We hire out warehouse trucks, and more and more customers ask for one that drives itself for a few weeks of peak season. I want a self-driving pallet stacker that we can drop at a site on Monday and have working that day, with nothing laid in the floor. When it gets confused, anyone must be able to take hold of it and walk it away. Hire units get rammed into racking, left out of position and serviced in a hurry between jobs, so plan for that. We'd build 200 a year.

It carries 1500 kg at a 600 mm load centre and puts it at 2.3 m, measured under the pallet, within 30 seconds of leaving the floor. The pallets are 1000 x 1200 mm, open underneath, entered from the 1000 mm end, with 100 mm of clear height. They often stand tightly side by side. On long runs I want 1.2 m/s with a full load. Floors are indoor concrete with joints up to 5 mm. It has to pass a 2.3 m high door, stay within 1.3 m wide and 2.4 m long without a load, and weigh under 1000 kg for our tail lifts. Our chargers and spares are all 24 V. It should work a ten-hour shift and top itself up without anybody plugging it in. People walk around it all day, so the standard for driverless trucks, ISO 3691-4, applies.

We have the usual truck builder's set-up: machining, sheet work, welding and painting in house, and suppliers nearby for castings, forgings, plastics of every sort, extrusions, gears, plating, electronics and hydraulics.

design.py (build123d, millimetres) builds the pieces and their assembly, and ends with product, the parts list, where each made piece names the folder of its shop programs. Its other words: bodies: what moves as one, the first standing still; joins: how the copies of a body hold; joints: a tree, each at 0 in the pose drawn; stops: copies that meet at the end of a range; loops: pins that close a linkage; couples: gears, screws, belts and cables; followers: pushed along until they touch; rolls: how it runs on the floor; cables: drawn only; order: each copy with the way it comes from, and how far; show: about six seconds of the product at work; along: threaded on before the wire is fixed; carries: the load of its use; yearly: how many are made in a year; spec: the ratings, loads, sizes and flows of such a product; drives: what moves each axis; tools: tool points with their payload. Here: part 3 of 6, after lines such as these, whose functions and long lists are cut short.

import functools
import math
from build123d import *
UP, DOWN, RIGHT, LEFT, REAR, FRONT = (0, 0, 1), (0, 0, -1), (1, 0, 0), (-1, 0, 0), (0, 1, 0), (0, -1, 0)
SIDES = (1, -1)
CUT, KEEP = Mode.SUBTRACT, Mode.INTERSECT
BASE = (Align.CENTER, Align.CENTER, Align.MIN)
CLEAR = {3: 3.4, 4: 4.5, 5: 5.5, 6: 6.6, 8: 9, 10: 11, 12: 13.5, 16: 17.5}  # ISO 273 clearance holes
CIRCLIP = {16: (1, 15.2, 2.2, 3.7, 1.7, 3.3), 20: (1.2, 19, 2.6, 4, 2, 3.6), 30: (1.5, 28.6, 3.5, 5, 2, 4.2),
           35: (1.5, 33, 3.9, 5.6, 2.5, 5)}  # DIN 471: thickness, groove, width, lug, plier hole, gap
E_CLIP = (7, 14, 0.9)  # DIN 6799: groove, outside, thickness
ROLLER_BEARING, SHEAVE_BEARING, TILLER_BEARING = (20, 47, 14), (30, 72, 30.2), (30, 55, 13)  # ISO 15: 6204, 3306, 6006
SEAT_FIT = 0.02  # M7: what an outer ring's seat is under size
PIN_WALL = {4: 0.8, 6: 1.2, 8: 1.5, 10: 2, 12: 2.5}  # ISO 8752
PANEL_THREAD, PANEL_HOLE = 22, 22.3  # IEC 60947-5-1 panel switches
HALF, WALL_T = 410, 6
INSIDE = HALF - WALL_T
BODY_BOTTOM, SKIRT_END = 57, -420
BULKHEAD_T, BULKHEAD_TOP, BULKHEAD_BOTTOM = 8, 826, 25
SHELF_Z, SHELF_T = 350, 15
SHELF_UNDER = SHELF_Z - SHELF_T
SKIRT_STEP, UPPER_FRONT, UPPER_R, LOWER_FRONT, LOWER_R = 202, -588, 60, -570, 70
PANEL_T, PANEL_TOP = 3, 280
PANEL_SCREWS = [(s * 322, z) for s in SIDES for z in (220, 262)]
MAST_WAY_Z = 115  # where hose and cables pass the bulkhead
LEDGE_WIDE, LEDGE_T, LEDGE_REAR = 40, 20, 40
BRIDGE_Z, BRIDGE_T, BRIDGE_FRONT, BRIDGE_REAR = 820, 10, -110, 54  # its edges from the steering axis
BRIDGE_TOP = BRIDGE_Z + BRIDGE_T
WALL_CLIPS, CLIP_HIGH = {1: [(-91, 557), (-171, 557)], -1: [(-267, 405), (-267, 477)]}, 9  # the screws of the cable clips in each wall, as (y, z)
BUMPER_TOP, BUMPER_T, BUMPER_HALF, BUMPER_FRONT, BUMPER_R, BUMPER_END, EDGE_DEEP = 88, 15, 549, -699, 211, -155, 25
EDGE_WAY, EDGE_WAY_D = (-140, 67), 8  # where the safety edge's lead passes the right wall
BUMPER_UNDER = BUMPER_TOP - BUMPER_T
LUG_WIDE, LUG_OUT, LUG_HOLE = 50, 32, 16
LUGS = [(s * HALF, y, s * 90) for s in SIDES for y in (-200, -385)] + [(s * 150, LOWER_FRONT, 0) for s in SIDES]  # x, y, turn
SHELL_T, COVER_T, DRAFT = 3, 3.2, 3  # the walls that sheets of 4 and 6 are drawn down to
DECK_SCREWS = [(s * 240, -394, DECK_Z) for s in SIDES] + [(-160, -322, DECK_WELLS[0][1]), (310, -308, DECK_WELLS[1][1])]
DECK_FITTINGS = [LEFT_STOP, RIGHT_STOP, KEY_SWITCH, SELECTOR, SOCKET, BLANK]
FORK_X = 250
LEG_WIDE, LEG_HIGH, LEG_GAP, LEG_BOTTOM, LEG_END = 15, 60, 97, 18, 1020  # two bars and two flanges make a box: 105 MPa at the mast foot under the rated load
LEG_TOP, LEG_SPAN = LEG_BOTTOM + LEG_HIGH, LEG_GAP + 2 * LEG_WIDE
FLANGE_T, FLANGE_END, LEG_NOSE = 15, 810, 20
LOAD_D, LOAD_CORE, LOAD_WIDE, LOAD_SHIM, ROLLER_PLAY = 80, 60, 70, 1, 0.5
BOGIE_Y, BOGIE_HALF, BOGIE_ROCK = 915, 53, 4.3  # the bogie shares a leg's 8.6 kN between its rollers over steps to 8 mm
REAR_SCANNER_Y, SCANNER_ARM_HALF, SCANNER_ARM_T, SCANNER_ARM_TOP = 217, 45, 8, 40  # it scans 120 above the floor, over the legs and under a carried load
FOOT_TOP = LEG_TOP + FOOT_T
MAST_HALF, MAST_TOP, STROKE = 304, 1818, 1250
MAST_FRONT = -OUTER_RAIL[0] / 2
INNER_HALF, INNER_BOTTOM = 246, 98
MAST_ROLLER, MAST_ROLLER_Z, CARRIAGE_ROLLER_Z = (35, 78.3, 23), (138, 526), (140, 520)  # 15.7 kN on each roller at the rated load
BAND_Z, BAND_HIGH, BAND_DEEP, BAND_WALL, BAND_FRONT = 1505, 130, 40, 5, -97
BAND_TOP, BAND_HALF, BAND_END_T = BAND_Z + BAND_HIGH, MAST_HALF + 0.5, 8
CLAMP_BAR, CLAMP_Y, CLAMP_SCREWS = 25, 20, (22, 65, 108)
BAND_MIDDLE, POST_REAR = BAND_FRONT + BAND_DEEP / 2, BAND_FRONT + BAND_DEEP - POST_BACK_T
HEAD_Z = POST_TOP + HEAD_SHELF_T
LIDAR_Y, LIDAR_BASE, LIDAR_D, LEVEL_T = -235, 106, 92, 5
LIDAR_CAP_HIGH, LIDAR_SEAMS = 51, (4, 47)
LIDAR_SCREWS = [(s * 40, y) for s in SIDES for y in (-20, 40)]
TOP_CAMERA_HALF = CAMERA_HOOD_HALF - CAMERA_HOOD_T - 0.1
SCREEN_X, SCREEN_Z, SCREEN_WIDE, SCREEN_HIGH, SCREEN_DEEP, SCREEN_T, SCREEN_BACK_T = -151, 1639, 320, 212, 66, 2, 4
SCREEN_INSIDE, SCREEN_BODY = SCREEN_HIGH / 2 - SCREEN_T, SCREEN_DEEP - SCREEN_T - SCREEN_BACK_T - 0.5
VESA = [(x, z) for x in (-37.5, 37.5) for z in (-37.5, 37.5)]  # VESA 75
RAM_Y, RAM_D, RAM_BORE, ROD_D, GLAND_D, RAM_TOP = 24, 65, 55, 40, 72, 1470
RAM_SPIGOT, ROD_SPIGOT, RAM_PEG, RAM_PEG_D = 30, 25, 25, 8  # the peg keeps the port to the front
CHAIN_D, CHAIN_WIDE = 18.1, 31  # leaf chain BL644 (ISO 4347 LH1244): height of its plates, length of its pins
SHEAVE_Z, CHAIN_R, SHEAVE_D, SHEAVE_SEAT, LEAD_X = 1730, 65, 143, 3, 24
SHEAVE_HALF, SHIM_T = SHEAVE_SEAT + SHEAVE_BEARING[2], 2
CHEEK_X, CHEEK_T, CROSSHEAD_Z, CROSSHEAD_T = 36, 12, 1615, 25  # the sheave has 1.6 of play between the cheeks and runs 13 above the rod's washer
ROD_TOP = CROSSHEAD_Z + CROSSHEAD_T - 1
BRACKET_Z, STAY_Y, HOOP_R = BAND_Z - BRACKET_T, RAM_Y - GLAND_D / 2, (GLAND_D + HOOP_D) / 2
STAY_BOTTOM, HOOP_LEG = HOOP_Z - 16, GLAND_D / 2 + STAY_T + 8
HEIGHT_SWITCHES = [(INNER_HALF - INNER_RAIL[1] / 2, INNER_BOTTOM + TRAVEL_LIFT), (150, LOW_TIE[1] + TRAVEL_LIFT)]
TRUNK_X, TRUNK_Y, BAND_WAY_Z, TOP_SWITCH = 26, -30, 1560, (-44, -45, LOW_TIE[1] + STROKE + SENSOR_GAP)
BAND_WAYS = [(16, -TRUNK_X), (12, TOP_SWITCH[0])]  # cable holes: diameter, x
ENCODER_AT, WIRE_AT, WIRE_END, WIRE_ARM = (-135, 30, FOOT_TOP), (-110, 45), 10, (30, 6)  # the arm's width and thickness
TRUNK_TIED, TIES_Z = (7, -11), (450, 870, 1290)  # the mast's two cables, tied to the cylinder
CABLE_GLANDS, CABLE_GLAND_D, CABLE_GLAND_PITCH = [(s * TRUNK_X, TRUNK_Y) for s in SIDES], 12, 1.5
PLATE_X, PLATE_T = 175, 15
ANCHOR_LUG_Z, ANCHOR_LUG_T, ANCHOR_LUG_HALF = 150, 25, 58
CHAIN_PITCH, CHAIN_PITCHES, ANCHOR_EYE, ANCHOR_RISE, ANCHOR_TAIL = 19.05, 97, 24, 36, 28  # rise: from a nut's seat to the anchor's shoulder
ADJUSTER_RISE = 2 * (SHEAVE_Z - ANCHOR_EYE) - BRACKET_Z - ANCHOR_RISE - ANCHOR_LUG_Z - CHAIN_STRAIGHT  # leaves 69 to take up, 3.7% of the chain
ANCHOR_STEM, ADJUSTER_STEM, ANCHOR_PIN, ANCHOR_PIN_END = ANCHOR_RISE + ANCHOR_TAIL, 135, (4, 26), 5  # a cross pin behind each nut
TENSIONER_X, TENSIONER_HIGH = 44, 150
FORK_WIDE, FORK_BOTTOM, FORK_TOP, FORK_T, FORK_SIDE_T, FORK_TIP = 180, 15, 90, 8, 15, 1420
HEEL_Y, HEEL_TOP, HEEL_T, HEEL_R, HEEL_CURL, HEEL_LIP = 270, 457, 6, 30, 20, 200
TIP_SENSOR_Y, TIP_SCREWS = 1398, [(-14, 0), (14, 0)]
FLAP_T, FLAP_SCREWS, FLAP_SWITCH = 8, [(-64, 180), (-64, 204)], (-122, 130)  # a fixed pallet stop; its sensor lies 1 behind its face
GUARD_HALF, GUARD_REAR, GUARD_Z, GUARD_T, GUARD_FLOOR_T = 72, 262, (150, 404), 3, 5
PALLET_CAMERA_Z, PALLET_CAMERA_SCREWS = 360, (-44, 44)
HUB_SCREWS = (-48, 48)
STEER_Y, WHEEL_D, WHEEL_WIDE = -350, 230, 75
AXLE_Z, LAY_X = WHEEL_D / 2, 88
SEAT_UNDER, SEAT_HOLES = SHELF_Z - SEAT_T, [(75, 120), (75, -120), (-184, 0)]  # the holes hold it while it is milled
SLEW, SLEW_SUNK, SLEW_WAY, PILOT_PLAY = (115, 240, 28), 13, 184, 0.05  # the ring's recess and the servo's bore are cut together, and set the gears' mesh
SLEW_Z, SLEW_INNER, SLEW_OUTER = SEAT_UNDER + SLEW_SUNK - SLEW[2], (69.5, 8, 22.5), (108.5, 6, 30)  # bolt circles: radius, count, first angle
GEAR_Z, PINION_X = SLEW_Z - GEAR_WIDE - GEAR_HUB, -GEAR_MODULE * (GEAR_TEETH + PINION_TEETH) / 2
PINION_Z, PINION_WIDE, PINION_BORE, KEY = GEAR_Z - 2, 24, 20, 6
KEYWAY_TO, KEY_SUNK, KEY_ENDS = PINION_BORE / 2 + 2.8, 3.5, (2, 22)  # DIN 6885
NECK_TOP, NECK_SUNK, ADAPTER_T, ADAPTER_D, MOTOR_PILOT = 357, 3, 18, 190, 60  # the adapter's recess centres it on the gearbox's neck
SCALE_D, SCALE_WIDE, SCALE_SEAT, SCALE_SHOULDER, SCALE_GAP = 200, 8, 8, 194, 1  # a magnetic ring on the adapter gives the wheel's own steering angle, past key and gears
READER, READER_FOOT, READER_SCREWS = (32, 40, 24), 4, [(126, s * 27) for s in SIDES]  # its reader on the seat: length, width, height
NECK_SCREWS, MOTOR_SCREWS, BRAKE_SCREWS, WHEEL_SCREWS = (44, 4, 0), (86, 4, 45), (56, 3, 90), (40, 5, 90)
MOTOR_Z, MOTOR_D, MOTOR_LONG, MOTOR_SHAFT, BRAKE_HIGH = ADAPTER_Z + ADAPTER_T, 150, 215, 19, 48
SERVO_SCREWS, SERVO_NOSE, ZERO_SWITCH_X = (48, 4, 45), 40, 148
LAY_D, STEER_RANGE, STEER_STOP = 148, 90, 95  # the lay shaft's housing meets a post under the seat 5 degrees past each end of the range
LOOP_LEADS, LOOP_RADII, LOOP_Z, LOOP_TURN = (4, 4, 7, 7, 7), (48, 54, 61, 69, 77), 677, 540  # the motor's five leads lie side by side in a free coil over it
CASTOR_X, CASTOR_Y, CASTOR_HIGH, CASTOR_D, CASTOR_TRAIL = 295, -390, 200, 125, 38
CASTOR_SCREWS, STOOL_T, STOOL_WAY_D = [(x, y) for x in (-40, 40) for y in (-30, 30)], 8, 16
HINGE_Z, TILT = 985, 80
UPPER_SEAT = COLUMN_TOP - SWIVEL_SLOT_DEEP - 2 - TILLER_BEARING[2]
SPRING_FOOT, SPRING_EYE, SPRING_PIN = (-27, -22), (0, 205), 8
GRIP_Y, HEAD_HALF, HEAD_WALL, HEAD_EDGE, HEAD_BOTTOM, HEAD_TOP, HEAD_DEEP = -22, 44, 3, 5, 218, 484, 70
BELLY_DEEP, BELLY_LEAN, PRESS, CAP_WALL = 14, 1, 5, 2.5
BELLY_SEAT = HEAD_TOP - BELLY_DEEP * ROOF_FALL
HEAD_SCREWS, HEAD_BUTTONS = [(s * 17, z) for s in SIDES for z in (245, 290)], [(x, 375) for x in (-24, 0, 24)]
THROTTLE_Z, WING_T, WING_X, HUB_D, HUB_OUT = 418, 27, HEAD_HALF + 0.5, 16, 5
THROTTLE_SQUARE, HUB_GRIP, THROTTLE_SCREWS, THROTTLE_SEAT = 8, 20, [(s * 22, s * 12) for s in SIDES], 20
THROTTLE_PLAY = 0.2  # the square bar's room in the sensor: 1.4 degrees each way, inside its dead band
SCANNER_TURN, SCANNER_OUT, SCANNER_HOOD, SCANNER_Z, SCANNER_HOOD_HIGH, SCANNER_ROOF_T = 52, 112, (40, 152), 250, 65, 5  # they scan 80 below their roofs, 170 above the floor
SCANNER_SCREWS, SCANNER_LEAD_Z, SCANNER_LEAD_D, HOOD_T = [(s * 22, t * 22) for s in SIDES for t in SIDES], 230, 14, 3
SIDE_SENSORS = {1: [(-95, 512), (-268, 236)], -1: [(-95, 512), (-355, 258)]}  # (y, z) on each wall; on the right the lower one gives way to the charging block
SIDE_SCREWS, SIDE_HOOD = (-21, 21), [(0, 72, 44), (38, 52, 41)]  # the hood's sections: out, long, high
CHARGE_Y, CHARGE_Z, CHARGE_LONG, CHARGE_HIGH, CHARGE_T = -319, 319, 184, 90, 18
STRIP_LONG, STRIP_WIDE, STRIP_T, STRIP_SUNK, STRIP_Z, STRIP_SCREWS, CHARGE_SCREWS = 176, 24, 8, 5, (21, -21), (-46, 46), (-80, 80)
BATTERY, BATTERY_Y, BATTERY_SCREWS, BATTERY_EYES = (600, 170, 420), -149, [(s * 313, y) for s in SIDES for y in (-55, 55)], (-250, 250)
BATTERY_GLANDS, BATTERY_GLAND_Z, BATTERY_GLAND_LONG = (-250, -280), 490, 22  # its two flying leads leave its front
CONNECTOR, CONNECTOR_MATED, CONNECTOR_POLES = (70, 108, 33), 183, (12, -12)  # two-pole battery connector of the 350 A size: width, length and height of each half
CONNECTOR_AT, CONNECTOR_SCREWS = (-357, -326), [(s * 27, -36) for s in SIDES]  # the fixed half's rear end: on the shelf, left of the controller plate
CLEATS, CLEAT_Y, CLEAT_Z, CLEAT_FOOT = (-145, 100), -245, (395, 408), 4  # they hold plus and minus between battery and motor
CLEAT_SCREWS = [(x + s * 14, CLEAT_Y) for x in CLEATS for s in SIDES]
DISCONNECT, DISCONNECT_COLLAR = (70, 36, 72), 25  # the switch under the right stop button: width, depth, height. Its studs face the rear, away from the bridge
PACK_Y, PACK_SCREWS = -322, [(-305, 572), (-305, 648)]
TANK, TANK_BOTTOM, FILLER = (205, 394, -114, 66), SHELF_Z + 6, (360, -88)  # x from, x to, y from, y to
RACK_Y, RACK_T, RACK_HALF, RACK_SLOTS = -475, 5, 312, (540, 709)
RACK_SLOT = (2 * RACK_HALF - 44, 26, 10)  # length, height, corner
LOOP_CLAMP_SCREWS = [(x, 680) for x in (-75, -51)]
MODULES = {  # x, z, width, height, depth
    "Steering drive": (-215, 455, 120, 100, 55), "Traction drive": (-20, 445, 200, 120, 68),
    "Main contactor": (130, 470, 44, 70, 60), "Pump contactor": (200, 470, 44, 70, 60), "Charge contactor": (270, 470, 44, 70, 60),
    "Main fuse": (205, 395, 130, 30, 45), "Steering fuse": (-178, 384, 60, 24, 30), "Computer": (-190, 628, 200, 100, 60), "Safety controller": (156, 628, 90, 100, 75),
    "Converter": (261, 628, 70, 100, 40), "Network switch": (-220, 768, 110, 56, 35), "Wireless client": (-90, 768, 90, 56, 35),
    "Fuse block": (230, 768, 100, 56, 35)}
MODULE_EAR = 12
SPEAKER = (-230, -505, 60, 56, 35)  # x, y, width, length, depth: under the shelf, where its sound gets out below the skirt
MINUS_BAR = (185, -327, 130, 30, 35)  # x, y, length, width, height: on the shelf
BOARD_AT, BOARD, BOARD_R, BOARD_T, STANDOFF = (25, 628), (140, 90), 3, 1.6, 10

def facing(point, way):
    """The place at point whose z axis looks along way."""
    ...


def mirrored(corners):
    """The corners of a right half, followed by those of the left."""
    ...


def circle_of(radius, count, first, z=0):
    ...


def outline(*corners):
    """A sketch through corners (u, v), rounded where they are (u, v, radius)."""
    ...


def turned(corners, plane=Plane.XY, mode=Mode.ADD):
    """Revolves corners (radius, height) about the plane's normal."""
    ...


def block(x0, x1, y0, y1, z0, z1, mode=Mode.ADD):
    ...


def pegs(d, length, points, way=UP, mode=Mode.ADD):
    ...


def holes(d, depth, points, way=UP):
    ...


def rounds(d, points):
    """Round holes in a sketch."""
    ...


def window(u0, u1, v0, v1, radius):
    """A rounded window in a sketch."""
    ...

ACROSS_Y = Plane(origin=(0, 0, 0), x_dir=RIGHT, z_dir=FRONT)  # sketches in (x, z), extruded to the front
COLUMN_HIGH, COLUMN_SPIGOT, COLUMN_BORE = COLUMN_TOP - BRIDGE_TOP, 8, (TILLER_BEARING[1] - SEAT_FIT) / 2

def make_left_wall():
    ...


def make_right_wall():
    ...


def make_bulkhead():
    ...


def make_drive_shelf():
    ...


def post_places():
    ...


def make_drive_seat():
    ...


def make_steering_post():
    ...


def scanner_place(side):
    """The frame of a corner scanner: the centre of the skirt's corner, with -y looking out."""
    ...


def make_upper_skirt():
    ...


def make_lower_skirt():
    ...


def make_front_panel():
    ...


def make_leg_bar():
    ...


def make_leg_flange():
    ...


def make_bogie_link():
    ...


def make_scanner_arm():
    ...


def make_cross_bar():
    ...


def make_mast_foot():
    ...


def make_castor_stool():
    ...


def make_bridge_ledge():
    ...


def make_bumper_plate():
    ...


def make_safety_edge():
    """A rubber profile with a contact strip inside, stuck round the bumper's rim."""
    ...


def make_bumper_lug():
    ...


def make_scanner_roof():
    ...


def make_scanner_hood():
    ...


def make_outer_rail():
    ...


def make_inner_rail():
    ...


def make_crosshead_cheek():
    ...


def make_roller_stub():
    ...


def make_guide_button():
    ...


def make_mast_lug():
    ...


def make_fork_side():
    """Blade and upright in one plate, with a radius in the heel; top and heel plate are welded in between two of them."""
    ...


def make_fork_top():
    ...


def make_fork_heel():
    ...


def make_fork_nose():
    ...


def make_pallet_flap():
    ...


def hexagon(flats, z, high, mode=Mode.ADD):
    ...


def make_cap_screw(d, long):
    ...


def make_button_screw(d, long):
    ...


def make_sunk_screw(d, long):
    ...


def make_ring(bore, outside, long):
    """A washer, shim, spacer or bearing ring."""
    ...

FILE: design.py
@functools.cache
def make_pin(d, long):
    """A slotted spring pin, as it sits in its hole."""
    wall, lead = PIN_WALL[d], 0.2 * d
    with BuildPart() as pin:
        turned([(d / 2 - wall, 0), (d / 2 - wall / 2, 0), (d / 2, lead), (d / 2, long - lead), (d / 2 - wall / 2, long), (d / 2 - wall, long)])
        block(-0.06 * d, 0.06 * d, -d, 0, 0, long, CUT)
    return pin.part


@functools.cache
def make_circlip(shaft):
    thick, floor, wide, lug, hole, gap = CIRCLIP[shaft]
    inner, across = floor / 2, gap / 2 + hole
    with BuildPart() as clip:
        with BuildSketch() as flat:
            with Locations((0, 0.2 * wide)):
                Circle(inner + 0.8 * wide)
            with Locations(*[(s * across, -0.6 * inner) for s in SIDES]):
                Rectangle(2 * hole, inner + lug, align=(Align.CENTER, Align.MAX))
            Circle(inner + lug, mode=KEEP)
            Circle(inner, mode=CUT)
            Rectangle(gap, inner + 2 * lug, align=(Align.CENTER, Align.MAX), mode=CUT)
            fillet(flat.vertices(), 0.15 * wide)
            rounds(hole, [(s * across, -math.sqrt((inner + lug - hole) ** 2 - across**2)) for s in SIDES])
        extrude(amount=thick)
    return clip.part


@functools.cache
def make_e_clip():
    """It is open towards -x."""
    floor, outside, thick = E_CLIP
    with BuildPart() as clip:
        with BuildSketch():
            Circle(outside / 2)
            Circle(floor / 2, mode=CUT)
            Rectangle(outside, 0.84 * floor, align=(Align.MAX, Align.CENTER), mode=CUT)
        extrude(amount=thick)
    return clip.part


def inner_ring(size):
    bore, outside, wide = size
    return make_ring(bore, bore + 0.32 * (outside - bore), wide)


def outer_ring(size):
    bore, outside, wide = size
    return make_ring(bore + 0.32 * (outside - bore) + 0.2, outside, wide)


@functools.cache
def make_standoff(d, long, stud):
    """A hexagon pillar with a stud below and a tapped hole above."""
    with BuildPart() as pillar:
        hexagon({3: 5.5, 6: 10}[d], 0, long)
        pegs(d, stud, [(0, 0, 0)], DOWN)
        holes(d, min(2.4 * d, long - 2), [(0, 0, long)], DOWN)
    return pillar.part


@functools.cache
def make_grommet(hole, wall, lip=1.5):
    """Its groove takes the wall from z = 0 down."""
    bore, neck, barb, rim = hole / 2 - 2, hole / 2, hole / 2 + 0.7, hole / 2 + lip
    with BuildPart() as ring:
        turned([(bore, lip), (bore, -wall - lip), (neck - 0.3, -wall - lip), (barb, -wall - 0.3), (barb, -wall), (neck, -wall), (neck, 0), (rim, 0), (rim, lip, 1)])
    return ring.part


def make_slot_trim():
    """Edge trim all round a slot of the controller plate; like a grommet, it takes the plate from z = 0 down."""
    long, high, corner = RACK_SLOT
    with BuildPart() as trim:
        for grow, top, deep, mode in ((1.5, 1.5, 1.5, Mode.ADD), (0, 0, RACK_T, Mode.ADD), (0.7, -RACK_T, 1, Mode.ADD), (-1.5, 1.5, RACK_T + 2.5, CUT)):
            with BuildSketch(Plane.XY.offset(top)):
                RectangleRounded(long + 2 * grow, high + 2 * grow, corner + grow)
            extrude(amount=-deep, mode=mode)
    return trim.part


def make_cable_gland():
    with BuildPart() as gland:
        hexagon(15, 0, 5)
        turned([(0, -8), (CABLE_GLAND_D / 2, -8), (CABLE_GLAND_D / 2, 5), (7.4, 5), (7.4, 20, 3), (0, 20)])
        holes(6.1, 28, [(0, 0, -8)])
    return gland.part


def make_wall_clip():
    with BuildPart() as clip:
        Cylinder(7, CLIP_HIGH, align=BASE)
        holes(4, CLIP_HIGH - 1, [(0, 0, 0)])
    return clip.part


def make_cleat():
    """Holds two battery leads that run along x, one over the other."""
    with BuildPart() as cleat:
        block(-20, 20, -8, 8, 0, CLEAT_FOOT)
        extrude(Plane.YZ * outline(*mirrored([(8, 0), (8, CLEAT_Z[1] - SHELF_Z + 8, 6)])), 7, both=True)
        holes(9, 14, [(-7, 0, z - SHELF_Z) for z in CLEAT_Z], RIGHT)
        holes(CLEAR[4], CLEAT_FOOT, [(x - CLEATS[0], 0) for x, _ in CLEAT_SCREWS[:2]])
    return cleat.part


def make_loop_clamp():
    """Grips the motor's leads where their coil ends; y = 0 is the back of the controller plate."""
    x0, x1, (_, foot), z = -LOOP_RADII[-1] - 7, -LOOP_RADII[0] + 6, LOOP_CLAMP_SCREWS[0], RACK_SLOTS[1]
    with BuildPart() as clamp:
        block(x0, x1, 0, 3, foot - 8, foot + 12)
        block(x0, x1, 2, 20, foot + 8, z + 9)
        holes(CLEAR[4], 3, [(x, 0, z) for x, z in LOOP_CLAMP_SCREWS], REAR)
        for radius, d in zip(LOOP_RADII, LOOP_LEADS):
            holes(d, 20, [(-radius, 0, z)], REAR)
    return clamp.part


def make_flanged_bush(shaft, outside, long, flange, thick):
    with BuildPart() as bush:
        turned([(shaft / 2 + 0.01, -long), (outside / 2, -long), (outside / 2, 0), (flange / 2, 0), (flange / 2, thick), (shaft / 2 + 0.01, thick)])
    return bush.part


def make_key():
    with BuildPart() as key:
        block(PINION_BORE / 2 - KEY_SUNK, PINION_BORE / 2 - KEY_SUNK + KEY, -KEY / 2, KEY / 2, *KEY_ENDS)
    return key.part


# ---------------------------------------------------------------- drive unit and wheels

WHEEL_WEB, HUB_FACE, CASE_Z = 12, 22, 236
OUTPUT = [(0, HUB_FACE - 10), (20, HUB_FACE - 10), (20, HUB_FACE), (54, HUB_FACE), (54, 42), (22.5, 42), (22.5, 60), (74, 60), (62, 76), (22.5, 76), (22.5, 140), (0, 140)]
AXLE_PLANE = Plane(origin=(0, 0, AXLE_Z), x_dir=REAR, z_dir=RIGHT)
WHEEL_BOLTS = [(HUB_FACE, u, AXLE_Z + v) for u, v, _ in circle_of(*WHEEL_SCREWS)]


def make_gearbox_case():
    with BuildPart() as case:
        turned([(0, 44), (92, 44), (92, 112, 14), (46, 128), (46, 150, 6), (0, 150)], AXLE_PLANE)
        extrude(Plane.XY.offset(AXLE_Z) * outline((44, -55, 10), (128, -48, 20), (128, 48, 20), (44, 55, 10)), CASE_Z - AXLE_Z + 1)
        pegs(176, GEAR_Z - CASE_Z, [(0, 0, CASE_Z)])
        pegs(LAY_D, GEAR_Z - CASE_Z, [(LAY_X, 0, CASE_Z)])
        pegs(SLEW[0] - PILOT_PLAY, NECK_TOP - GEAR_Z, [(0, 0, GEAR_Z)])
        turned([(0, 43), (22.55, 43), (22.55, 56), (82, 56), (82, 108), (22.55, 108), (22.55, 141), (0, 141)], AXLE_PLANE, CUT)
        holes(30.1, 100, [(LAY_X, 0, 175)])
        holes(138, 22, [(LAY_X, 0, 243)])
        holes(40.1, NECK_TOP, [(0, 0, 243)])
        holes(62.1, 16.2, [(0, 0, 289.9)])
        holes(8, 16, circle_of(*SLEW_INNER, GEAR_Z), DOWN)
        holes(8, 20, circle_of(*NECK_SCREWS, NECK_TOP), DOWN)
    return case.part


def make_gearbox_output():
    with BuildPart() as shaft:
        turned(OUTPUT, AXLE_PLANE)
        holes(12, 20, WHEEL_BOLTS, RIGHT)
    return shaft.part


def make_gearbox_lay_shaft():
    with BuildPart() as shaft:
        turned([(0, 176), (11, 176), (14.9, 181), (15, 190), (15, 245), (67.5, 245), (67.5, 263), (15, 263), (15, 274), (0, 274)])
    return shaft.part


def flatted(d, low, high, mode=Mode.ADD, play=0):
    """A length of shaft with two driving flats."""
    with BuildSketch(Plane.XY.offset(low)) as sketch:
        Circle(d / 2 + play)
        Rectangle(d - 4 + 2 * play, 2 * d, mode=KEEP)
    extrude(sketch.sketch, high - low, dir=UP, mode=mode)


def make_gearbox_input():
    with BuildPart() as pinion:
        pegs(40, NECK_TOP - 248, [(0, 0, 244)])
        pegs(62, 16, [(0, 0, 290)])
        flatted(MOTOR_SHAFT, 314, NECK_TOP, CUT, 0.02)
    return pinion.part


def make_wheel_rim():
    with BuildPart() as rim:
        half = WHEEL_WIDE / 2
        turned([(20.05, HUB_FACE - WHEEL_WEB), (78, HUB_FACE - WHEEL_WEB), (82, -half), (92, -half), (92, half), (82, half), (80, HUB_FACE), (20.05, HUB_FACE)], AXLE_PLANE)
        holes(CLEAR[12], WHEEL_WEB, WHEEL_BOLTS, LEFT)
    return rim.part


def make_wheel_tyre():
    half = WHEEL_WIDE / 2
    with BuildPart() as tyre:
        turned([(92, -half), (AXLE_Z, 2 - half, 7), (AXLE_Z, half - 2, 7), (92, half)], AXLE_PLANE)
    return tyre.part


def make_slewing_inner():
    with BuildPart() as ring:
        turned([(SLEW[0] / 2, 0), (85, 0), (85, 9), (90, 14), (85, 19), (85, SLEW[2] - 0.5), (SLEW[0] / 2, SLEW[2] - 0.5)])
        with Locations(*circle_of(*SLEW_INNER, SLEW[2] - 0.5)):
            CounterBoreHole(CLEAR[8] / 2, 7, 8.5)
    return ring.part


def make_slewing_outer():
    with BuildPart() as ring:
        rim = (SLEW[1] - PILOT_PLAY) / 2
        turned([(85.1, 0), (rim, 0), (rim, SLEW[2] - 0.6), (rim - 0.6, SLEW[2]), (85.1, SLEW[2]), (85.1, 19.05), (90.15, 14), (85.1, 8.95)])
        holes(8, SLEW[2], circle_of(*SLEW_OUTER))
    return ring.part


MOTOR_FLANGE, MOTOR_BOX = 12, (74, 98, -36, 36, 130, 190)


def make_motor_stator():
    with BuildPart() as stator:
        turned([(15.05, -6), (MOTOR_PILOT / 2 - 0.03, -6), (MOTOR_PILOT / 2 - 0.03, 0), (ADAPTER_D / 2, 0), (ADAPTER_D / 2, MOTOR_FLANGE), (MOTOR_D / 2, MOTOR_FLANGE), (MOTOR_D / 2, MOTOR_LONG, 5),
                (15.05, MOTOR_LONG), (15.05, MOTOR_LONG - 22), (48, MOTOR_LONG - 22), (48, 22), (15.05, 22)])
        block(*MOTOR_BOX)
        holes(CLEAR[8], MOTOR_FLANGE, circle_of(*MOTOR_SCREWS))
        holes(6, 16, circle_of(*BRAKE_SCREWS, MOTOR_LONG), DOWN)
    return stator.part


def make_motor_rotor():
    with BuildPart() as rotor:
        turned([(0, -8), (15, -8), (15, 22.2), (20, 22.2), (20, 35), (47.5, 35), (47.5, MOTOR_LONG - 35), (20, MOTOR_LONG - 35), (20, MOTOR_LONG - 22.2), (15, MOTOR_LONG - 22.2), (15, MOTOR_LONG - 1), (0, MOTOR_LONG - 1)])
        flatted(MOTOR_SHAFT, 316 - MOTOR_Z, -8)
        flatted(MOTOR_SHAFT, MOTOR_LONG - 1, MOTOR_LONG + BRAKE_HIGH - 2)
        pegs(8, 22, [(0, 0, MOTOR_LONG + BRAKE_HIGH - 2)])
    return rotor.part


def make_brake_body():
    with BuildPart() as brake:
        turned([(18, 0), (64, 0), (64, BRAKE_HIGH, 2), (18, BRAKE_HIGH), (18, 14.2), (48, 14.2), (48, 4), (18, 4)])
        block(-76, -62, -7, 7, 16, 32)  # hand release
        pegs(8, 46, [(-70, 0, 32)])
        holes(CLEAR[6], BRAKE_HIGH, circle_of(*BRAKE_SCREWS))
        holes(4, 10, [(s * 35, 0, BRAKE_HIGH) for s in SIDES], DOWN)
    return brake.part


def make_brake_disc():
    with BuildPart() as disc:
        turned([(0, 1), (17, 1), (17, 4.1), (47, 4.1), (47, 14.1), (17, 14.1), (17, 24), (0, 24)])
        flatted(MOTOR_SHAFT, 0, 25, CUT, 0.02)
    return disc.part


def make_motor_encoder():
    with BuildPart() as encoder:
        pegs(56, 26, [(0, 0, 0)])
        block(-41, 41, -7, 7, 0, 3)
        holes(8.2, 22, [(0, 0, 0)])
        holes(CLEAR[4], 3, [(s * 35, 0, 0) for s in SIDES])
    return encoder.part


def make_steering_reader():
    (long, wide, high), face = READER, SCALE_D / 2 + SCALE_GAP
    x, y = READER_SCREWS[0]
    with BuildPart() as reader:
        block(face, face + long, -wide / 2, wide / 2, 0, high)
        block(x - 7, x + 7, -y - 6, y + 6, 0, READER_FOOT)
        holes(CLEAR[4], READER_FOOT, READER_SCREWS)
    return reader.part


SERVO_FLANGE, SERVO_HIGH = 10, 250


def make_servo_case():
    nose = PINION_Z + PINION_WIDE + 3 - SHELF_Z
    with BuildPart() as case:
        extrude(outline(*mirrored([(40, -40, 6), (40, 40, 6)])), SERVO_FLANGE)
        pegs(SERVO_NOSE - PILOT_PLAY, -nose, [(0, 0, nose)])
        pegs(78, 85, [(0, 0, SERVO_FLANGE)])
        extrude(Plane.XY.offset(95) * outline(*mirrored([(30, -30, 6), (30, 30, 6)])), 125)
        pegs(54, SERVO_HIGH - 220, [(0, 0, 220)])
        block(-12, 12, -42, -30, 185, 209)
        turned([(0, nose), (12.55, nose), (12.55, 14), (32, 14), (32, 80), (5.05, 80), (5.05, 105), (16, 105), (16, 200), (5.05, 200), (5.05, 212), (0, 212)], mode=CUT)
        holes(CLEAR[6], SERVO_FLANGE, circle_of(*SERVO_SCREWS))
    return case.part


def make_servo_output():
    tip = PINION_Z + 0.5 - SHELF_Z
    with BuildPart() as shaft:
        turned([(0, tip), (PINION_BORE / 2 - 0.01, tip), (PINION_BORE / 2 - 0.01, tip + PINION_WIDE - 0.5), (12.5, tip + PINION_WIDE - 0.5), (12.5, 14.2), (31.5, 14.2), (31.5, 60), (0, 60)])
        block(PINION_BORE / 2 - KEY_SUNK, PINION_BORE, -KEY / 2, KEY / 2, *[tip - 0.5 + z for z in KEY_ENDS], CUT)
        holes(6, 16, [(0, 0, tip)])
    return shaft.part


def make_servo_rotor():
    with BuildPart() as rotor:
        turned([(0, 60.3), (8, 60.3), (8, 79.8), (5, 79.8), (5, 105.2), (15.5, 105.2), (15.5, 199.8), (5, 199.8), (5, 211), (0, 211)])
    return rotor.part


CASTOR_AXLE = (0, CASTOR_TRAIL, CASTOR_D / 2 - CASTOR_HIGH)


def make_castor_plate():
    with BuildPart() as plate:
        extrude(outline(*mirrored([(50, -42, 8), (50, 42, 8)])), -6)
        turned([(0, -6), (12, -6), (12, -16), (20, -16), (20, -22), (0, -22)])
        holes(CLEAR[8], 6, CASTOR_SCREWS, DOWN)
    return plate.part


def make_castor_fork():
    _, y, z = CASTOR_AXLE
    with BuildPart() as fork:
        pegs(64, 20, [(0, 0, -6.1)], DOWN)
        pegs(50, 34, [(0, 0, -26)], DOWN)  # polyurethane spring
        extrude(Plane.YZ * outline((-32, -60), (40, -60, 12), (y + 18, z - 18, 16), (y - 22, z - 18, 16)), 28, both=True)
        block(-21, 21, -50, 100, -68, -200, CUT)
        pegs(15, 56, [(-28, y, z)], RIGHT)
        turned([(0, -6), (12.05, -6), (12.05, -15.9), (20.05, -15.9), (20.05, -22.1), (0, -22.1)], mode=CUT)
    return fork.part


def make_castor_wheel():
    with BuildPart() as wheel:
        turned([(7.55, -20.8), (20, -20.8), (22, -12), (45, -12), (47, -20), (CASTOR_D / 2, -20, 6), (CASTOR_D / 2, 20, 6), (47, 20), (45, 12), (22, 12), (20, 20.8), (7.55, 20.8)], Plane.YZ)
    return wheel.part


def make_load_roller():
    bore, half = (ROLLER_BEARING[1] - SEAT_FIT) / 2, LOAD_WIDE / 2
    seat = half - ROLLER_BEARING[2]
    with BuildPart() as roller:
        turned([(bore, -half), (LOAD_CORE / 2, -half), (LOAD_CORE / 2, half), (bore, half), (bore, seat), (20, seat), (20, -seat), (bore, -seat)])
    return roller.part


def make_load_tread():
    half = LOAD_WIDE / 2
    with BuildPart() as tread:
        turned([(LOAD_CORE / 2, -half), (LOAD_D / 2, -half, 4), (LOAD_D / 2, half, 4), (LOAD_CORE / 2, half)])
    return tread.part


# ---------------------------------------------------------------- lift

PISTON_Z, PISTON_HIGH = 132, 50


def make_cylinder_barrel():
    end = PISTON_Z + PISTON_HIGH + STROKE
    with BuildPart() as barrel:
        turned([(0, FOOT_TOP - 12), (RAM_SPIGOT / 2 - 1, FOOT_TOP - 12), (RAM_SPIGOT / 2, FOOT_TOP - 11), (RAM_SPIGOT / 2, FOOT_TOP), (RAM_D / 2, FOOT_TOP), (RAM_D / 2, STAY_BOTTOM - 8), (GLAND_D / 2 + 3, STAY_BOTTOM - 5),
                (GLAND_D / 2 + 3, STAY_BOTTOM), (GLAND_D / 2, STAY_BOTTOM), (GLAND_D / 2, RAM_TOP - 2), (GLAND_D / 2 - 2, RAM_TOP),
                (ROD_D / 2 + 0.04, RAM_TOP), (ROD_D / 2 + 0.04, end), (RAM_BORE / 2, end), (RAM_BORE / 2, PISTON_Z), (0, PISTON_Z)])
        pegs(RAM_PEG_D, 10, [(RAM_PEG, 0, FOOT_TOP)], DOWN)
        pegs(24, 22, [(0, -25, MAST_WAY_Z)], FRONT)  # G3/8 port with its burst valve
    return barrel.part


def make_cylinder_rod():
    top = ROD_TOP
    with BuildPart() as rod:
        turned([(0, PISTON_Z), (RAM_BORE / 2 - 0.04, PISTON_Z), (RAM_BORE / 2 - 0.04, PISTON_Z + PISTON_HIGH), (ROD_D / 2, PISTON_Z + PISTON_HIGH), (ROD_D / 2, CROSSHEAD_Z), (ROD_SPIGOT / 2, CROSSHEAD_Z),
                (ROD_SPIGOT / 2, top - 1), (ROD_SPIGOT / 2 - 1, top), (0, top)])
        holes(12, 28, [(0, 0, top)], DOWN)
    return rod.part


def make_chain_anchor(stem):
    with BuildPart() as anchor:
        pegs(16, stem, [(0, 0, 0)], DOWN)
        holes(ANCHOR_PIN[0], 16, [(-8, 0, ANCHOR_PIN_END - stem)], RIGHT)
        extrude(Plane.YZ * outline(*mirrored([(10, 0), (10, ANCHOR_EYE + 9, 8)])), CHAIN_WIDE / 2, both=True)
        with BuildSketch(Plane.YZ):  # the chain's first links
            with Locations((0, ANCHOR_EYE + CHAIN_PITCH)):
                SlotCenterToCenter(2 * CHAIN_PITCH, CHAIN_D, rotation=90)
        extrude(amount=CHAIN_WIDE / 2 - 2, both=True)
        for x in (-6, 6):
            block(x - 1.5, x + 1.5, -12, 12, ANCHOR_EYE + 10, 90, CUT)
        pegs(8, CHAIN_WIDE, [(-CHAIN_WIDE / 2, 0, ANCHOR_EYE + k * CHAIN_PITCH) for k in (1, 2)], RIGHT)
    return anchor.part


def make_cable_tensioner():
    """A spring cartridge whose rod pulls down on a clamp round the carriage's cable."""
    reach = LEAD_X - TENSIONER_X
    with BuildPart() as tensioner:
        turned([(0, -12), (3, -12), (3, 0), (8, 0), (8, 110, 2), (3, 110), (3, TENSIONER_HIGH), (0, TENSIONER_HIGH)])
        block(reach - 6, 6, -6, 6, TENSIONER_HIGH - 20, TENSIONER_HIGH)
        holes(6, TENSIONER_HIGH, [(reach, 0, 0)])
    return tensioner.part


PACK_MANIFOLD, PUMP_X = (552, 665), INSIDE - 72


def make_power_pack():
    (low, high), (x0, x1, y0, y1) = PACK_MANIFOLD, TANK
    with BuildPart() as pack:
        block(INSIDE - 134, INSIDE, -62, 62, low, high)
        extrude(Plane.XY.offset(TANK_BOTTOM) * outline((x0, y0, 20), (x1, y0, 20), (x1, y1, 20), (x0, y1, 20)), low - TANK_BOTTOM)  # tank
        turned([(0, low), (13, low), (13, low + 10), (18, low + 10), (18, low + 26, 4), (0, low + 26)], Plane(origin=(*FILLER, 0)))  # filler with breather
        turned([(0, high), (57, high), (57, 790, 8), (0, 790)], Plane(origin=(PUMP_X, 0, 0)))  # motor
        pegs(36, 50, [(INSIDE - 134, -25, 600)], LEFT)  # lowering valve
        pegs(22, 26, [(INSIDE - 134, 30, 600)], LEFT)  # relief valve
        pegs(22, 14, [(360, 62, 600)], REAR)  # G3/8 port
        pegs(14, 20, [(PUMP_X - 50, 0, z) for z in (705, 755)], LEFT)
        holes(8, 18, [(INSIDE, y - PACK_Y, z) for y, z in PACK_SCREWS], LEFT)
    return pack.part


def make_height_encoder():
    with BuildPart() as encoder:
        extrude(outline(*mirrored([(32, -30, 6), (32, 30, 6)])), 72)
        block(-28, 28, -46, -30, 0, 4)
        pegs(10, 12, [(WIRE_AT[0] - ENCODER_AT[0], WIRE_AT[1] - ENCODER_AT[1], 72)])
        holes(CLEAR[5], 4, [(x, -38, 0) for x in (-18, 18)])
    return encoder.part


def make_wire_end():
    with BuildPart() as end:
        hexagon(8, -WIRE_END, WIRE_END)
        pegs(5, 8, [(0, 0, 0)])
    return end.part


def make_cable_tie():
    x, y, r = TRUNK_TIED[0] + 5, TRUNK_TIED[1] - RAM_Y - 3, RAM_D / 2
    with BuildPart() as tie:
        with BuildSketch():
            for grow, mode in ((1.3, Mode.ADD), (0, CUT)):
                Circle(r + grow, mode=mode)
                add(outline(*mirrored([(x + 0.6 * grow, y - grow, 4 + grow), (0.77 * (r + grow), -0.62 * (r + grow))])), mode=mode)
        extrude(amount=4.8)
        block(-4, 4, r + 0.5, r + 5.6, -1.5, 6.3)
    return tie.part


# ---------------------------------------------------------------- electrics

def make_battery():
    wide, deep, high = BATTERY
    with BuildPart() as battery:
        extrude(outline(*mirrored([(wide / 2, -deep / 2, 8), (wide / 2, deep / 2, 8)])), high)
        block(-wide / 2 - 26, wide / 2 + 26, -70, 70, 0, 5)
        pegs(22, BATTERY_GLAND_LONG, [(x, -deep / 2, BATTERY_GLAND_Z - SHELF_Z) for x in BATTERY_GLANDS], FRONT)
        pegs(24, 8, [(x, 0, high) for x in BATTERY_EYES])
        with Locations(*[facing((x, 0, high + 25), FRONT) for x in BATTERY_EYES]):
            Torus(17, 5)
        block(-140, -110, -72, -48, high, high + 36)  # data socket
        holes(CLEAR[8], 5, BATTERY_SCREWS)
    return battery.part


def connector_nose(play, mode):
    """The plug's shrouded contacts in the fixed half, with the ridge of their detent."""
    wide, long, high = CONNECTOR
    half, top, tip = wide / 2 - 5 + play, high - 5 + play, CONNECTOR_MATED - 2 * long
    block(-half, half, -long, -long - tip + play, 5 - play, top, mode)
    extrude(Plane.YZ * outline((-long + 6, top), (-long + 9, top + 0.6), (-long + 15, top)), 10 + play, both=True, mode=mode)


def make_battery_socket():
    wide, long, high = CONNECTOR
    with BuildPart() as socket:
        block(-wide / 2, wide / 2, -long, 0, 0, high)
        connector_nose(0.1, CUT)
        holes(CLEAR[6], high, CONNECTOR_SCREWS)
    return socket.part


def make_battery_plug():
    wide, long, high = CONNECTOR
    with BuildPart() as plug:
        block(-wide / 2, wide / 2, -CONNECTOR_MATED, -long, 0.5, high)
        connector_nose(0, Mode.ADD)
        with BuildSketch(ACROSS_Y.offset(CONNECTOR_MATED - 30)):  # handle
            add(outline(*mirrored([(wide / 2, high), (wide / 2, high + 42, 12)])))
            window(8 - wide / 2, wide / 2 - 8, high + 2, high + 32, 6)
        extrude(amount=14)
    return plug.part


def make_module(name):
    """A cased unit on two ears, with cooling fins on its front if it is large."""
    _, _, wide, high, deep = {**MODULES, "Speaker": SPEAKER, "Minus bar": MINUS_BAR}[name]
    with BuildPart() as module:
        extrude(ACROSS_Y * outline(*mirrored([(wide / 2, -high / 2, 3), (wide / 2, high / 2, 3)])), deep)
        block(-wide / 2 - MODULE_EAR, wide / 2 + MODULE_EAR, -3, 0, -10, 10)
        if high >= 100 and wide >= 100:
            with Locations((0, -deep, 0)):
                with GridLocations(14, 0, wide // 14 - 1, 1):
                    Box(7, 14, high, mode=CUT)  # cooling fins
        holes(CLEAR[4], 3, [(s * (wide + MODULE_EAR) / 2, 0, 0) for s in SIDES], FRONT)
    return module.part


def make_lidar():
    low = HEAD_Z + LEVEL_T
    with BuildPart() as lidar:
        extrude(outline(*mirrored([(LIDAR_BASE / 2, -LIDAR_BASE / 2, 8), (LIDAR_BASE / 2, LIDAR_BASE / 2, 8)])), 1905 - low)
        chamfer(lidar.edges().group_by(Axis.Z)[-1], 4)
        pegs(LIDAR_D, 47, [(0, 0, 1905 - low)])
        pegs(14, 22, [(-30, LIDAR_BASE / 2, 16)], REAR)
        pegs(8, 36, [(40, 15, 54)], REAR)
        holes(5, 12, LIDAR_SCREWS)
    return lidar.part


def make_lidar_cap():
    with BuildPart() as cap:
        radius = LIDAR_D / 2 + 1
        seams = [corner for z in LIDAR_SEAMS for corner in ((radius, z - 0.6), (radius - 0.6, z), (radius, z + 0.6))]  # between foot ring, window and lid
        turned([(0, 0), (radius, 0), *seams, (radius, LIDAR_CAP_HIGH, 1), (0, LIDAR_CAP_HIGH)])
    return cap.part


def make_scanner():
    with BuildPart() as scanner:
        extrude(outline(*mirrored([(30, -30, 6), (30, 30, 6)])), -62)
        turned([(0, -62), (29, -62), (26, -100, 5), (0, -100)])
        holes(4, 10, SCANNER_SCREWS, DOWN)
    return scanner.part


def make_top_camera():
    with BuildPart() as camera:
        extrude(Plane.YZ * outline(*mirrored([(15, -34, 4), (15, 17.8, 2)])), TOP_CAMERA_HALF, both=True)
        holes(12, 1, [(x, 0, -34) for x in (-22, 0, 22)])
        for side in SIDES:
            holes(4, 10, [(side * TOP_CAMERA_HALF, 0, 0)], (-side, 0, 0))
    return camera.part


def make_pallet_camera():
    with BuildPart() as camera:
        block(-52, 52, -36, 0, -24, 24)
        extrude(ACROSS_Y * outline(*mirrored([(33, -20, 3), (33, 20, 3)])), -GUARD_T - 1)
        holes(11, 1.5, [(x, GUARD_T + 1, 0) for x in (-20, -2)], FRONT)
        block(12, 26, GUARD_T, GUARD_T + 1, -12, 12, CUT)
        holes(4, 10, [(x, 0, 0) for x in PALLET_CAMERA_SCREWS], FRONT)
    return camera.part

def make_side_sensor():
    deep = SIDE_HOOD[1][0]
    with BuildPart() as sensor:
        block(-16, 16, -14, 14, 0, deep - CAP_WALL)
        block(-11.8, 11.8, -8.8, 8.8, 0, deep - 0.5)
    return sensor.part


def make_tip_sensor():
    with BuildPart() as sensor:
        block(-20, 20, -16, FORK_TIP - TIP_SENSOR_Y - 1, -19, 0)
        block(-13, 13, FORK_TIP - TIP_SENSOR_Y - 2, FORK_TIP, -15, -4, CUT)
        holes(4, 10, TIP_SCREWS, DOWN)
    return sensor.part


def make_carriage_hub():
    with BuildPart() as hub:
        block(-40, 40, -12, 12, 0, 36)
        block(-56, 56, -12, 12, 0, 5)
        holes(CLEAR[5], 5, [(x, 0) for x in HUB_SCREWS])
    return hub.part


@functools.cache
def make_barrel_sensor(d, long):
    """A threaded barrel; its face is at z = 0."""
    with BuildPart() as switch:
        pegs(d, long, [(0, 0, 0)])
    return switch.part


def make_screen():
    with BuildPart() as screen:
        block(-135, 135, 0, -SCREEN_BODY + 12, -82, 82)
        block(-146, 146, -SCREEN_BODY + 12, -SCREEN_BODY, -94, 94)
        holes(4, 10, [(x, 0, z) for x, z in VESA], FRONT)
    return screen.part


@functools.cache
def make_switch_body(thread, collar, high):
    """The barrel of a panel switch with its contact block; the panel's face is z = 0."""
    with BuildPart() as body:
        turned([(0, -1.8 * thread), (thread / 2 - 1, -1.8 * thread), (thread / 2 - 1, -14), (thread / 2, -14), (thread / 2, 0), (collar / 2, 0), (collar / 2, high, 1), (0.32 * thread, high), (0.32 * thread, -8), (0, -8)])
    return body.part


@functools.cache
def make_switch_nut(thread, flats=None):
    with BuildPart() as nut:
        hexagon(flats or thread + 4, 0, 4)
        holes(thread, 4, [(0, 0, 0)])
    return nut.part


def stem(thread):
    return [(0, -3), (0.32 * thread - 0.05, -3)]


def mushroom(d, top):
    return [(7, top - 28), (d / 4 + 3, top - 28), (d / 4 + 3, top - 17), (d / 2, top - 15, 2), (d / 2, top - 2, 7), (0, top)]


def make_stop_head(d, top):
    with BuildPart() as head:
        turned([*stem(PANEL_THREAD), *mushroom(d, top)])
    return head.part


def make_disconnect_body():
    """Hangs under the deck by its threaded neck; the deck's face is z = 0."""
    wide, deep, high = DISCONNECT
    with BuildPart() as body:
        extrude(Plane.XY.offset(-SHELL_T) * outline(*mirrored([(wide / 2, -deep / 2, 4), (wide / 2, deep / 2, 4)])), high, dir=DOWN)
        pegs(PANEL_THREAD, SHELL_T + 14, [(0, 0, -SHELL_T)])
        holes(10.1, 30, [(0, 0, 14)], DOWN)
    return body.part


def make_disconnect_plunger():
    with BuildPart() as plunger:
        turned([(0, PRESS - 16), (5, PRESS - 16), (5, DISCONNECT_COLLAR + PRESS), (4, DISCONNECT_COLLAR + PRESS), (4, DISCONNECT_COLLAR + PRESS + 12), (0, DISCONNECT_COLLAR + PRESS + 12)])
    return plunger.part


def make_disconnect_collar():
    with BuildPart() as collar:
        turned([(PANEL_THREAD / 2, 0), (17, 0), (17, DISCONNECT_COLLAR, 1), (5.2, DISCONNECT_COLLAR), (5.2, 17), (PANEL_THREAD / 2, 17)])
    return collar.part


def make_disconnect_knob():
    with BuildPart() as knob:
        turned([(0, DISCONNECT_COLLAR + PRESS), *mushroom(60, DISCONNECT_COLLAR + PRESS + 28)])
        holes(8, 15, [(0, 0, DISCONNECT_COLLAR + PRESS)])
    return knob.part


def make_blank_plug():
    with BuildPart() as blank:
        extrude(outline(*mirrored([(15, -13, 2), (15, 13, 2)])), 1.5, dir=UP)
        pegs(PANEL_THREAD, 14, [(0, 0, 0)], DOWN)
    return blank.part


def make_key_lock():
    with BuildPart() as lock:
        turned([*stem(PANEL_THREAD), (7, 24.2), (15, 24.2), (15, 33, 2), (0, 33)])
        extrude(Plane.YZ * outline(*mirrored([(4, 33), (4, 40), (11, 43, 2), (11, 60, 8)])), 1.2, both=True)
    return lock.part


def make_selector_knob():
    with BuildPart() as knob:
        turned([*stem(PANEL_THREAD), (7, 20.2), (14, 20.2), (14, 30), (0, 30)])
        extrude(Plane.XY.offset(30) * outline((-14, -14, 13), (14, -14, 13), (10, 12, 10), (-16, 24, 3)), 15)
    return knob.part


def make_socket_cap():
    with BuildPart() as cap:
        turned([*stem(PANEL_THREAD), (7, 3.1), (14.5, 3.1), (14.5, 7, 1.5), (0, 7)])
        block(-8, 8, -1, 1, 5, 7, CUT)
    return cap.part


@functools.cache
def make_plunger(d, top, travel):
    with BuildPart() as plunger:
        pegs(d, top + 8 - travel, [(0, 0, travel - 8)])
    return plunger.part


def make_throttle_case():
    with BuildPart() as case:
        block(-16, 16, -THROTTLE_SEAT, 18, -19, 19)
        block(-28, 28, -THROTTLE_SEAT, 3 - THROTTLE_SEAT, -19, 19)
        holes(16.1, 32, [(-16, 0, 0)], RIGHT)
        holes(26.1, 20, [(-10, 0, 0)], RIGHT)
        holes(4, 3, [(x, -THROTTLE_SEAT, z) for x, z in THROTTLE_SCREWS], REAR)
    return case.part


def make_throttle_rotor():
    with BuildPart() as rotor:
        turned([(0, -16), (8, -16), (8, -9.9), (13, -9.9), (13, 9.9), (8, 9.9), (8, 16), (0, 16)], Plane.YZ)
        Box(32, THROTTLE_SQUARE + THROTTLE_PLAY, THROTTLE_SQUARE + THROTTLE_PLAY, mode=CUT)
    return rotor.part


def make_angle_case():
    with BuildPart() as case:
        turned([(20.05, -5), (31, -5), (31, -23), (20.05, -23), (20.05, -19.1), (25.05, -19.1), (25.05, -8.9), (20.05, -8.9)])
        for side in SIDES:
            block(side * 29, side * 56, -7, 7, -9, -5)
            block(side * 43, side * 56, -7, 7, -5, 0)
        holes(CLEAR[4], 9, [(s * 50, 0, 0) for s in SIDES], DOWN)
    return case.part


def make_angle_rotor():
    with BuildPart() as rotor:
        turned([(15.01, -5), (20, -5), (20, -9), (25, -9), (25, -19), (20, -19), (20, -31), (15.01, -31)])
        holes(4, 8, [(0, -14, -27)], FRONT)
    return rotor.part


SPRING_LONG = math.dist(SPRING_FOOT, SPRING_EYE)
GAS_L = 232  # length extended, between the eyes' middles: the tiller comes upright inside the oil-damped end of the stroke
GAS_STROKE = 60  # stroke
GAS_ROD = 8  # rod diameter
GAS_TUBE = 18  # tube diameter
GAS_BODY = 122  # tube length
GAS_PIN = 8.1  # hole in the eye
GAS_EYE = 16  # eye's outer diameter
GAS_T = 10  # eye's thickness
GAS_END = 20  # eye's middle to its shoulder


def gas_helper(x, way):
    with BuildPart() as eye:  # a flat eye at x, its neck pointing along way
        Cylinder(GAS_EYE / 2, GAS_T)
        with Locations((way * (GAS_END - 3) / 2, 0, 0)):
            Box(GAS_END - 3, 0.8 * GAS_EYE, GAS_T)
        with Locations(Location((way * (GAS_END - 1.5), 0, 0), (0, 90, 0))):
            Cylinder(0.45 * GAS_EYE, 3)  # the round shoulder
        Cylinder(GAS_PIN / 2, GAS_T, mode=Mode.SUBTRACT)
    return eye.part.moved(Location((x, 0, 0)))


def make_gas_tube():
    with BuildPart() as tube:
        with Locations(Location((GAS_END, 0, 0), (0, 90, 0))):
            Cylinder(GAS_TUBE / 2, GAS_BODY, align=(Align.CENTER, Align.CENTER, Align.MIN))
        fillet(tube.faces().sort_by(Axis.X)[0].edges(), 0.2 * GAS_TUBE)
        fillet(tube.faces().sort_by(Axis.X)[-1].edges(), 0.1 * GAS_TUBE)
        with Locations(Location((GAS_END + GAS_BODY - 0.6 * GAS_TUBE, 0, 0), (0, 90, 0))):
            Torus(GAS_TUBE / 2 + 0.6, 1.2, mode=Mode.SUBTRACT)  # the groove rolled in to hold the rod's guide
        with Locations(Location((GAS_END + GAS_BODY, 0, 0), (0, 90, 0))):
            Cylinder(GAS_ROD / 2 + 0.1, GAS_BODY - 6, align=(Align.CENTER, Align.CENTER, Align.MAX), mode=Mode.SUBTRACT)
        add(gas_helper(0, 1))
    return tube.part


def make_gas_rod():
    with BuildPart() as rod:
        with Locations(Location((GAS_L - GAS_END, 0, 0), (0, 90, 0))):
            Cylinder(GAS_ROD / 2, GAS_L - 2 * GAS_END - 8 - GAS_STROKE, align=(Align.CENTER, Align.CENTER, Align.MAX))  # its inner end stops short of the tube's end when pushed in
        add(gas_helper(GAS_L, -1))
    return rod.part


# ---------------------------------------------------------------- places

def at(x=0, y=0, z=0, turn=(0, 0, 0)):
    return Location((x, y, z), turn)


def sided(side, inner, thick):
    """Where a plate that is drawn from x = 0 to thick begins, with its inner face at side * inner."""
    return inner if side > 0 else -inner - thick


def out(side):
    return (side, 0, 0)


BULKHEAD_FRONT = MAST_FRONT - BULKHEAD_T
STEER, TILLER = at(0, STEER_Y), at(0, STEER_Y, HINGE_Z)
LEG_BARS = [s * FORK_X + t * (LEG_GAP + LEG_WIDE) / 2 for s in SIDES for t in SIDES]
BOGIES = [at(s * FORK_X, BOGIE_Y, LOAD_D / 2) for s in SIDES]
PIVOTS = [bogie * facing((s * LEG_SPAN / 2, 0, 0), out(-s)) for bogie, s in zip(BOGIES, SIDES)]  # from the outer face of the leg
AXLES = [bogie * Location(Plane(origin=(0, -s * BOGIE_HALF, 0), x_dir=UP, z_dir=RIGHT)) for bogie in BOGIES for s in SIDES]  # the middle of each roller
LOAD_BEARINGS = [axle * Pos(0, 0, z) for axle in AXLES for z in (-LOAD_WIDE / 2, LOAD_WIDE / 2 - ROLLER_BEARING[2])]
STUBS = [facing((s * x, 0, z), out(s)) for x, heights in ((INNER_HALF, MAST_ROLLER_Z), (PLATE_X + PLATE_T, CARRIAGE_ROLLER_Z)) for s in SIDES for z in heights]
SHEAVE_AXIS = facing((0, RAM_Y, SHEAVE_Z), RIGHT)
SHEAVE_BEARINGS = [SHEAVE_AXIS * Pos(0, 0, z) for z in (-SHEAVE_HALF, SHEAVE_SEAT)]
CASTORS = [at(s * CASTOR_X, CASTOR_Y, CASTOR_HIGH) for s in SIDES]
FORKS = [at(s * FORK_X) for s in SIDES]
FLAPS = [fork * at(0, HEEL_Y + FLAP_T / 2, 0, (0, 0, 90 - 90 * s)) for fork, s in zip(FORKS, SIDES)]
SCANNERS = [scanner_place(s) * Pos(0, -SCANNER_OUT) for s in SIDES] + [at(0, REAR_SCANNER_Y, SCANNER_ARM_TOP, (0, 180, 0))]
SIDE_HOODS = [Location(Plane(origin=(s * HALF, y, z), x_dir=REAR, z_dir=out(s))) for s in SIDES for y, z in SIDE_SENSORS[s]]
CLIPS = [facing((s * INSIDE, y, z), out(-s)) for s in SIDES for y, z in WALL_CLIPS[s]]
LUG_PLACES = [at(x, y, BUMPER_UNDER - BUMPER_T, (0, 0, turn)) for x, y, turn in LUGS]
CHARGER = Location(Plane(origin=(HALF, CHARGE_Y, CHARGE_Z), x_dir=REAR, z_dir=RIGHT))
STRIP_FACE = CHARGE_T - STRIP_SUNK + STRIP_T
SCREEN = at(SCREEN_X, BAND_FRONT, SCREEN_Z)
CLAMP_X = BAND_HALF + CLAMP_BAR / 2
ANCHORS = [at(0, RAM_Y - CHAIN_R, BRACKET_Z + ANCHOR_RISE), at(0, RAM_Y + CHAIN_R, ANCHOR_LUG_Z + ADJUSTER_RISE)]
ANCHOR_SEATS = [at(0, RAM_Y - CHAIN_R, BRACKET_Z, (180, 0, 0)), at(0, RAM_Y + CHAIN_R, ANCHOR_LUG_Z, (180, 0, 0))]
HEIGHT_SWITCH_PLACES = [facing((x, MAST_FRONT, z), FRONT) for x, z in HEIGHT_SWITCHES]
SOCKET_PLACE = at(*CONNECTOR_AT, SHELF_Z)
SERVO = at(PINION_X, STEER_Y, SHELF_Z)
PINION = at(PINION_X, STEER_Y, PINION_Z)
BOARD_PLACE = Location(Plane(origin=(BOARD_AT[0], RACK_Y - STANDOFF, BOARD_AT[1]), x_dir=RIGHT, z_dir=FRONT))
SPRING = TILLER * Location(Plane(origin=(0, *SPRING_EYE), x_dir=Vector(0, *SPRING_FOOT) - Vector(0, *SPRING_EYE), z_dir=RIGHT))
PIN_ENDS = [[TILLER * Location(Plane(origin=(0, *eye), x_dir=FRONT, z_dir=out(s))) for s in SIDES] for eye in (SPRING_FOOT, SPRING_EYE)]
THROTTLE = TILLER * Pos(0, GRIP_Y, THROTTLE_Z)
FRONT_SHELL, REAR_SHELL = (TILLER * Location(Plane(origin=(0, GRIP_Y, 0), x_dir=x, z_dir=way)) for x, way in ((RIGHT, FRONT), (LEFT, REAR)))
WINGS = [THROTTLE * Location(Plane(origin=(s * WING_X, 0, 0), x_dir=(0, s, 0), z_dir=out(s))) for s in SIDES]
BELLY_SWITCH = TILLER * at(0, GRIP_Y + BELLY_DEEP, BELLY_SEAT, (-BELLY_LEAN, 0, 0))
BUTTONS = [REAR_SHELL * Pos(x, z, HEAD_DEEP) for x, z in HEAD_BUTTONS]
TILLER_BEARINGS = (BRIDGE_TOP - COLUMN_SPIGOT, UPPER_SEAT)
DECK_SWITCHES = [Location(p) for p in DECK_FITTINGS]
UNDER_DECK = Pos(0, 0, -SHELL_T - 4)
BAND_HOLES = [[facing((x, BAND_FRONT + BAND_DEEP, BAND_WAY_Z), REAR), at(x, BAND_MIDDLE, BAND_TOP)] for _, x in BAND_WAYS]
PILLARS = [z - SHELL_T - BRIDGE_TOP for _, _, z in DECK_SCREWS]


def module_place(name):
    x, z, *_ = MODULES[name]
    return at(x, RACK_Y, z)


if __name__ == "__main__":
    cap, button, sunk = make_cap_screw, make_button_screw, make_sunk_screw
    leg_bar, link, stool, ledge, lug = make_leg_bar(), make_bogie_link(), make_castor_stool(), make_bridge_ledge(), make_bumper_lug()
    outer_rail, inner_rail, cheek, stub, guide = make_outer_rail(), make_inner_rail(), make_crosshead_cheek(), make_roller_stub(), make_guide_button()
    fork_side, fork_top, fork_heel, fork_nose, flap = make_fork_side(), make_fork_top(), make_fork_heel(), make_fork_nose(), make_pallet_flap()
    assembly = Compound(children=[
        at(INSIDE) * make_right_wall(),  # Right wall-1
        at(-HALF) * make_left_wall(),  # Left wall-1
        at(0, MAST_FRONT) * make_bulkhead(),  # Bulkhead-1
        at(z=SHELF_UNDER) * make_drive_shelf(),  # Drive shelf-1
        STEER * Pos(0, 0, SEAT_UNDER) * make_drive_seat(),  # Drive seat-1
        at(z=SKIRT_STEP) * make_upper_skirt(),  # Upper skirt-1
        at(z=BODY_BOTTOM) * make_lower_skirt(),  # Lower skirt-1
        *[at(x) * leg_bar for x in LEG_BARS],  # Leg bar
        *[at(s * FORK_X, 0, z) * make_leg_flange() for s in SIDES for z in (LEG_BOTTOM, LEG_TOP - FLANGE_T)],  # Leg flange
        at(0, RAM_Y, LEG_BOTTOM + LEG_HIGH / 2) * make_cross_bar(),  # Cross bar-1
        at(z=SCANNER_ARM_TOP - SCANNER_ARM_T) * make_scanner_arm(),  # Scanner arm-1
        at(z=LEG_TOP) * make_mast_foot(),  # Mast foot-1
        *[at(s * MAST_HALF, 0, FOOT_TOP, (0, 0, 90 * s)) * outer_rail for s in SIDES],  # Outer rail
        *[at(s * (MAST_HALF + CLAMP_BAR / 2), CLAMP_Y + CLAMP_BAR / 2, BAND_Z, (0, 0, 90 - 90 * s)) * make_mast_lug() for s in SIDES],  # Mast lug
        *[place * stool for place in CASTORS],  # Castor stool
        *[at(0, STEER_Y, BRIDGE_Z - LEDGE_T / 2, (0, 90 - 90 * s, 0)) * ledge for s in SIDES],  # Bridge ledge
        *[STEER * Pos(x, y, SEAT_UNDER) * make_steering_post() for x, y, _ in post_places()],  # Steering post
        *[place * lug for place in LUG_PLACES],  # Bumper lug
        *[scanner_place(s) * make_scanner_roof() for s in SIDES],  # Scanner roof
        *[scanner_place(s) * make_scanner_hood() for s in SIDES],  # Scanner hood
        at(0, UPPER_FRONT) * make_front_panel(),  # Front panel-1
        *[facing((x, UPPER_FRONT - PANEL_T, z), FRONT) * button(5, 10) for x, z in PANEL_SCREWS],  # Panel screw
        at(z=BUMPER_UNDER) * make_bumper_plate(),  # Bumper plate-1
        at(z=BUMPER_TOP - BUMPER_T / 2) * make_safety_edge(),  # Safety edge-1
        facing((INSIDE, *EDGE_WAY), LEFT) * make_grommet(EDGE_WAY_D, WALL_T),  # Wall grommet-1
        *[place * facing((0, -LUG_HOLE, 0), DOWN) * cap(8, 30) for place in LUG_PLACES],  # Bumper screw
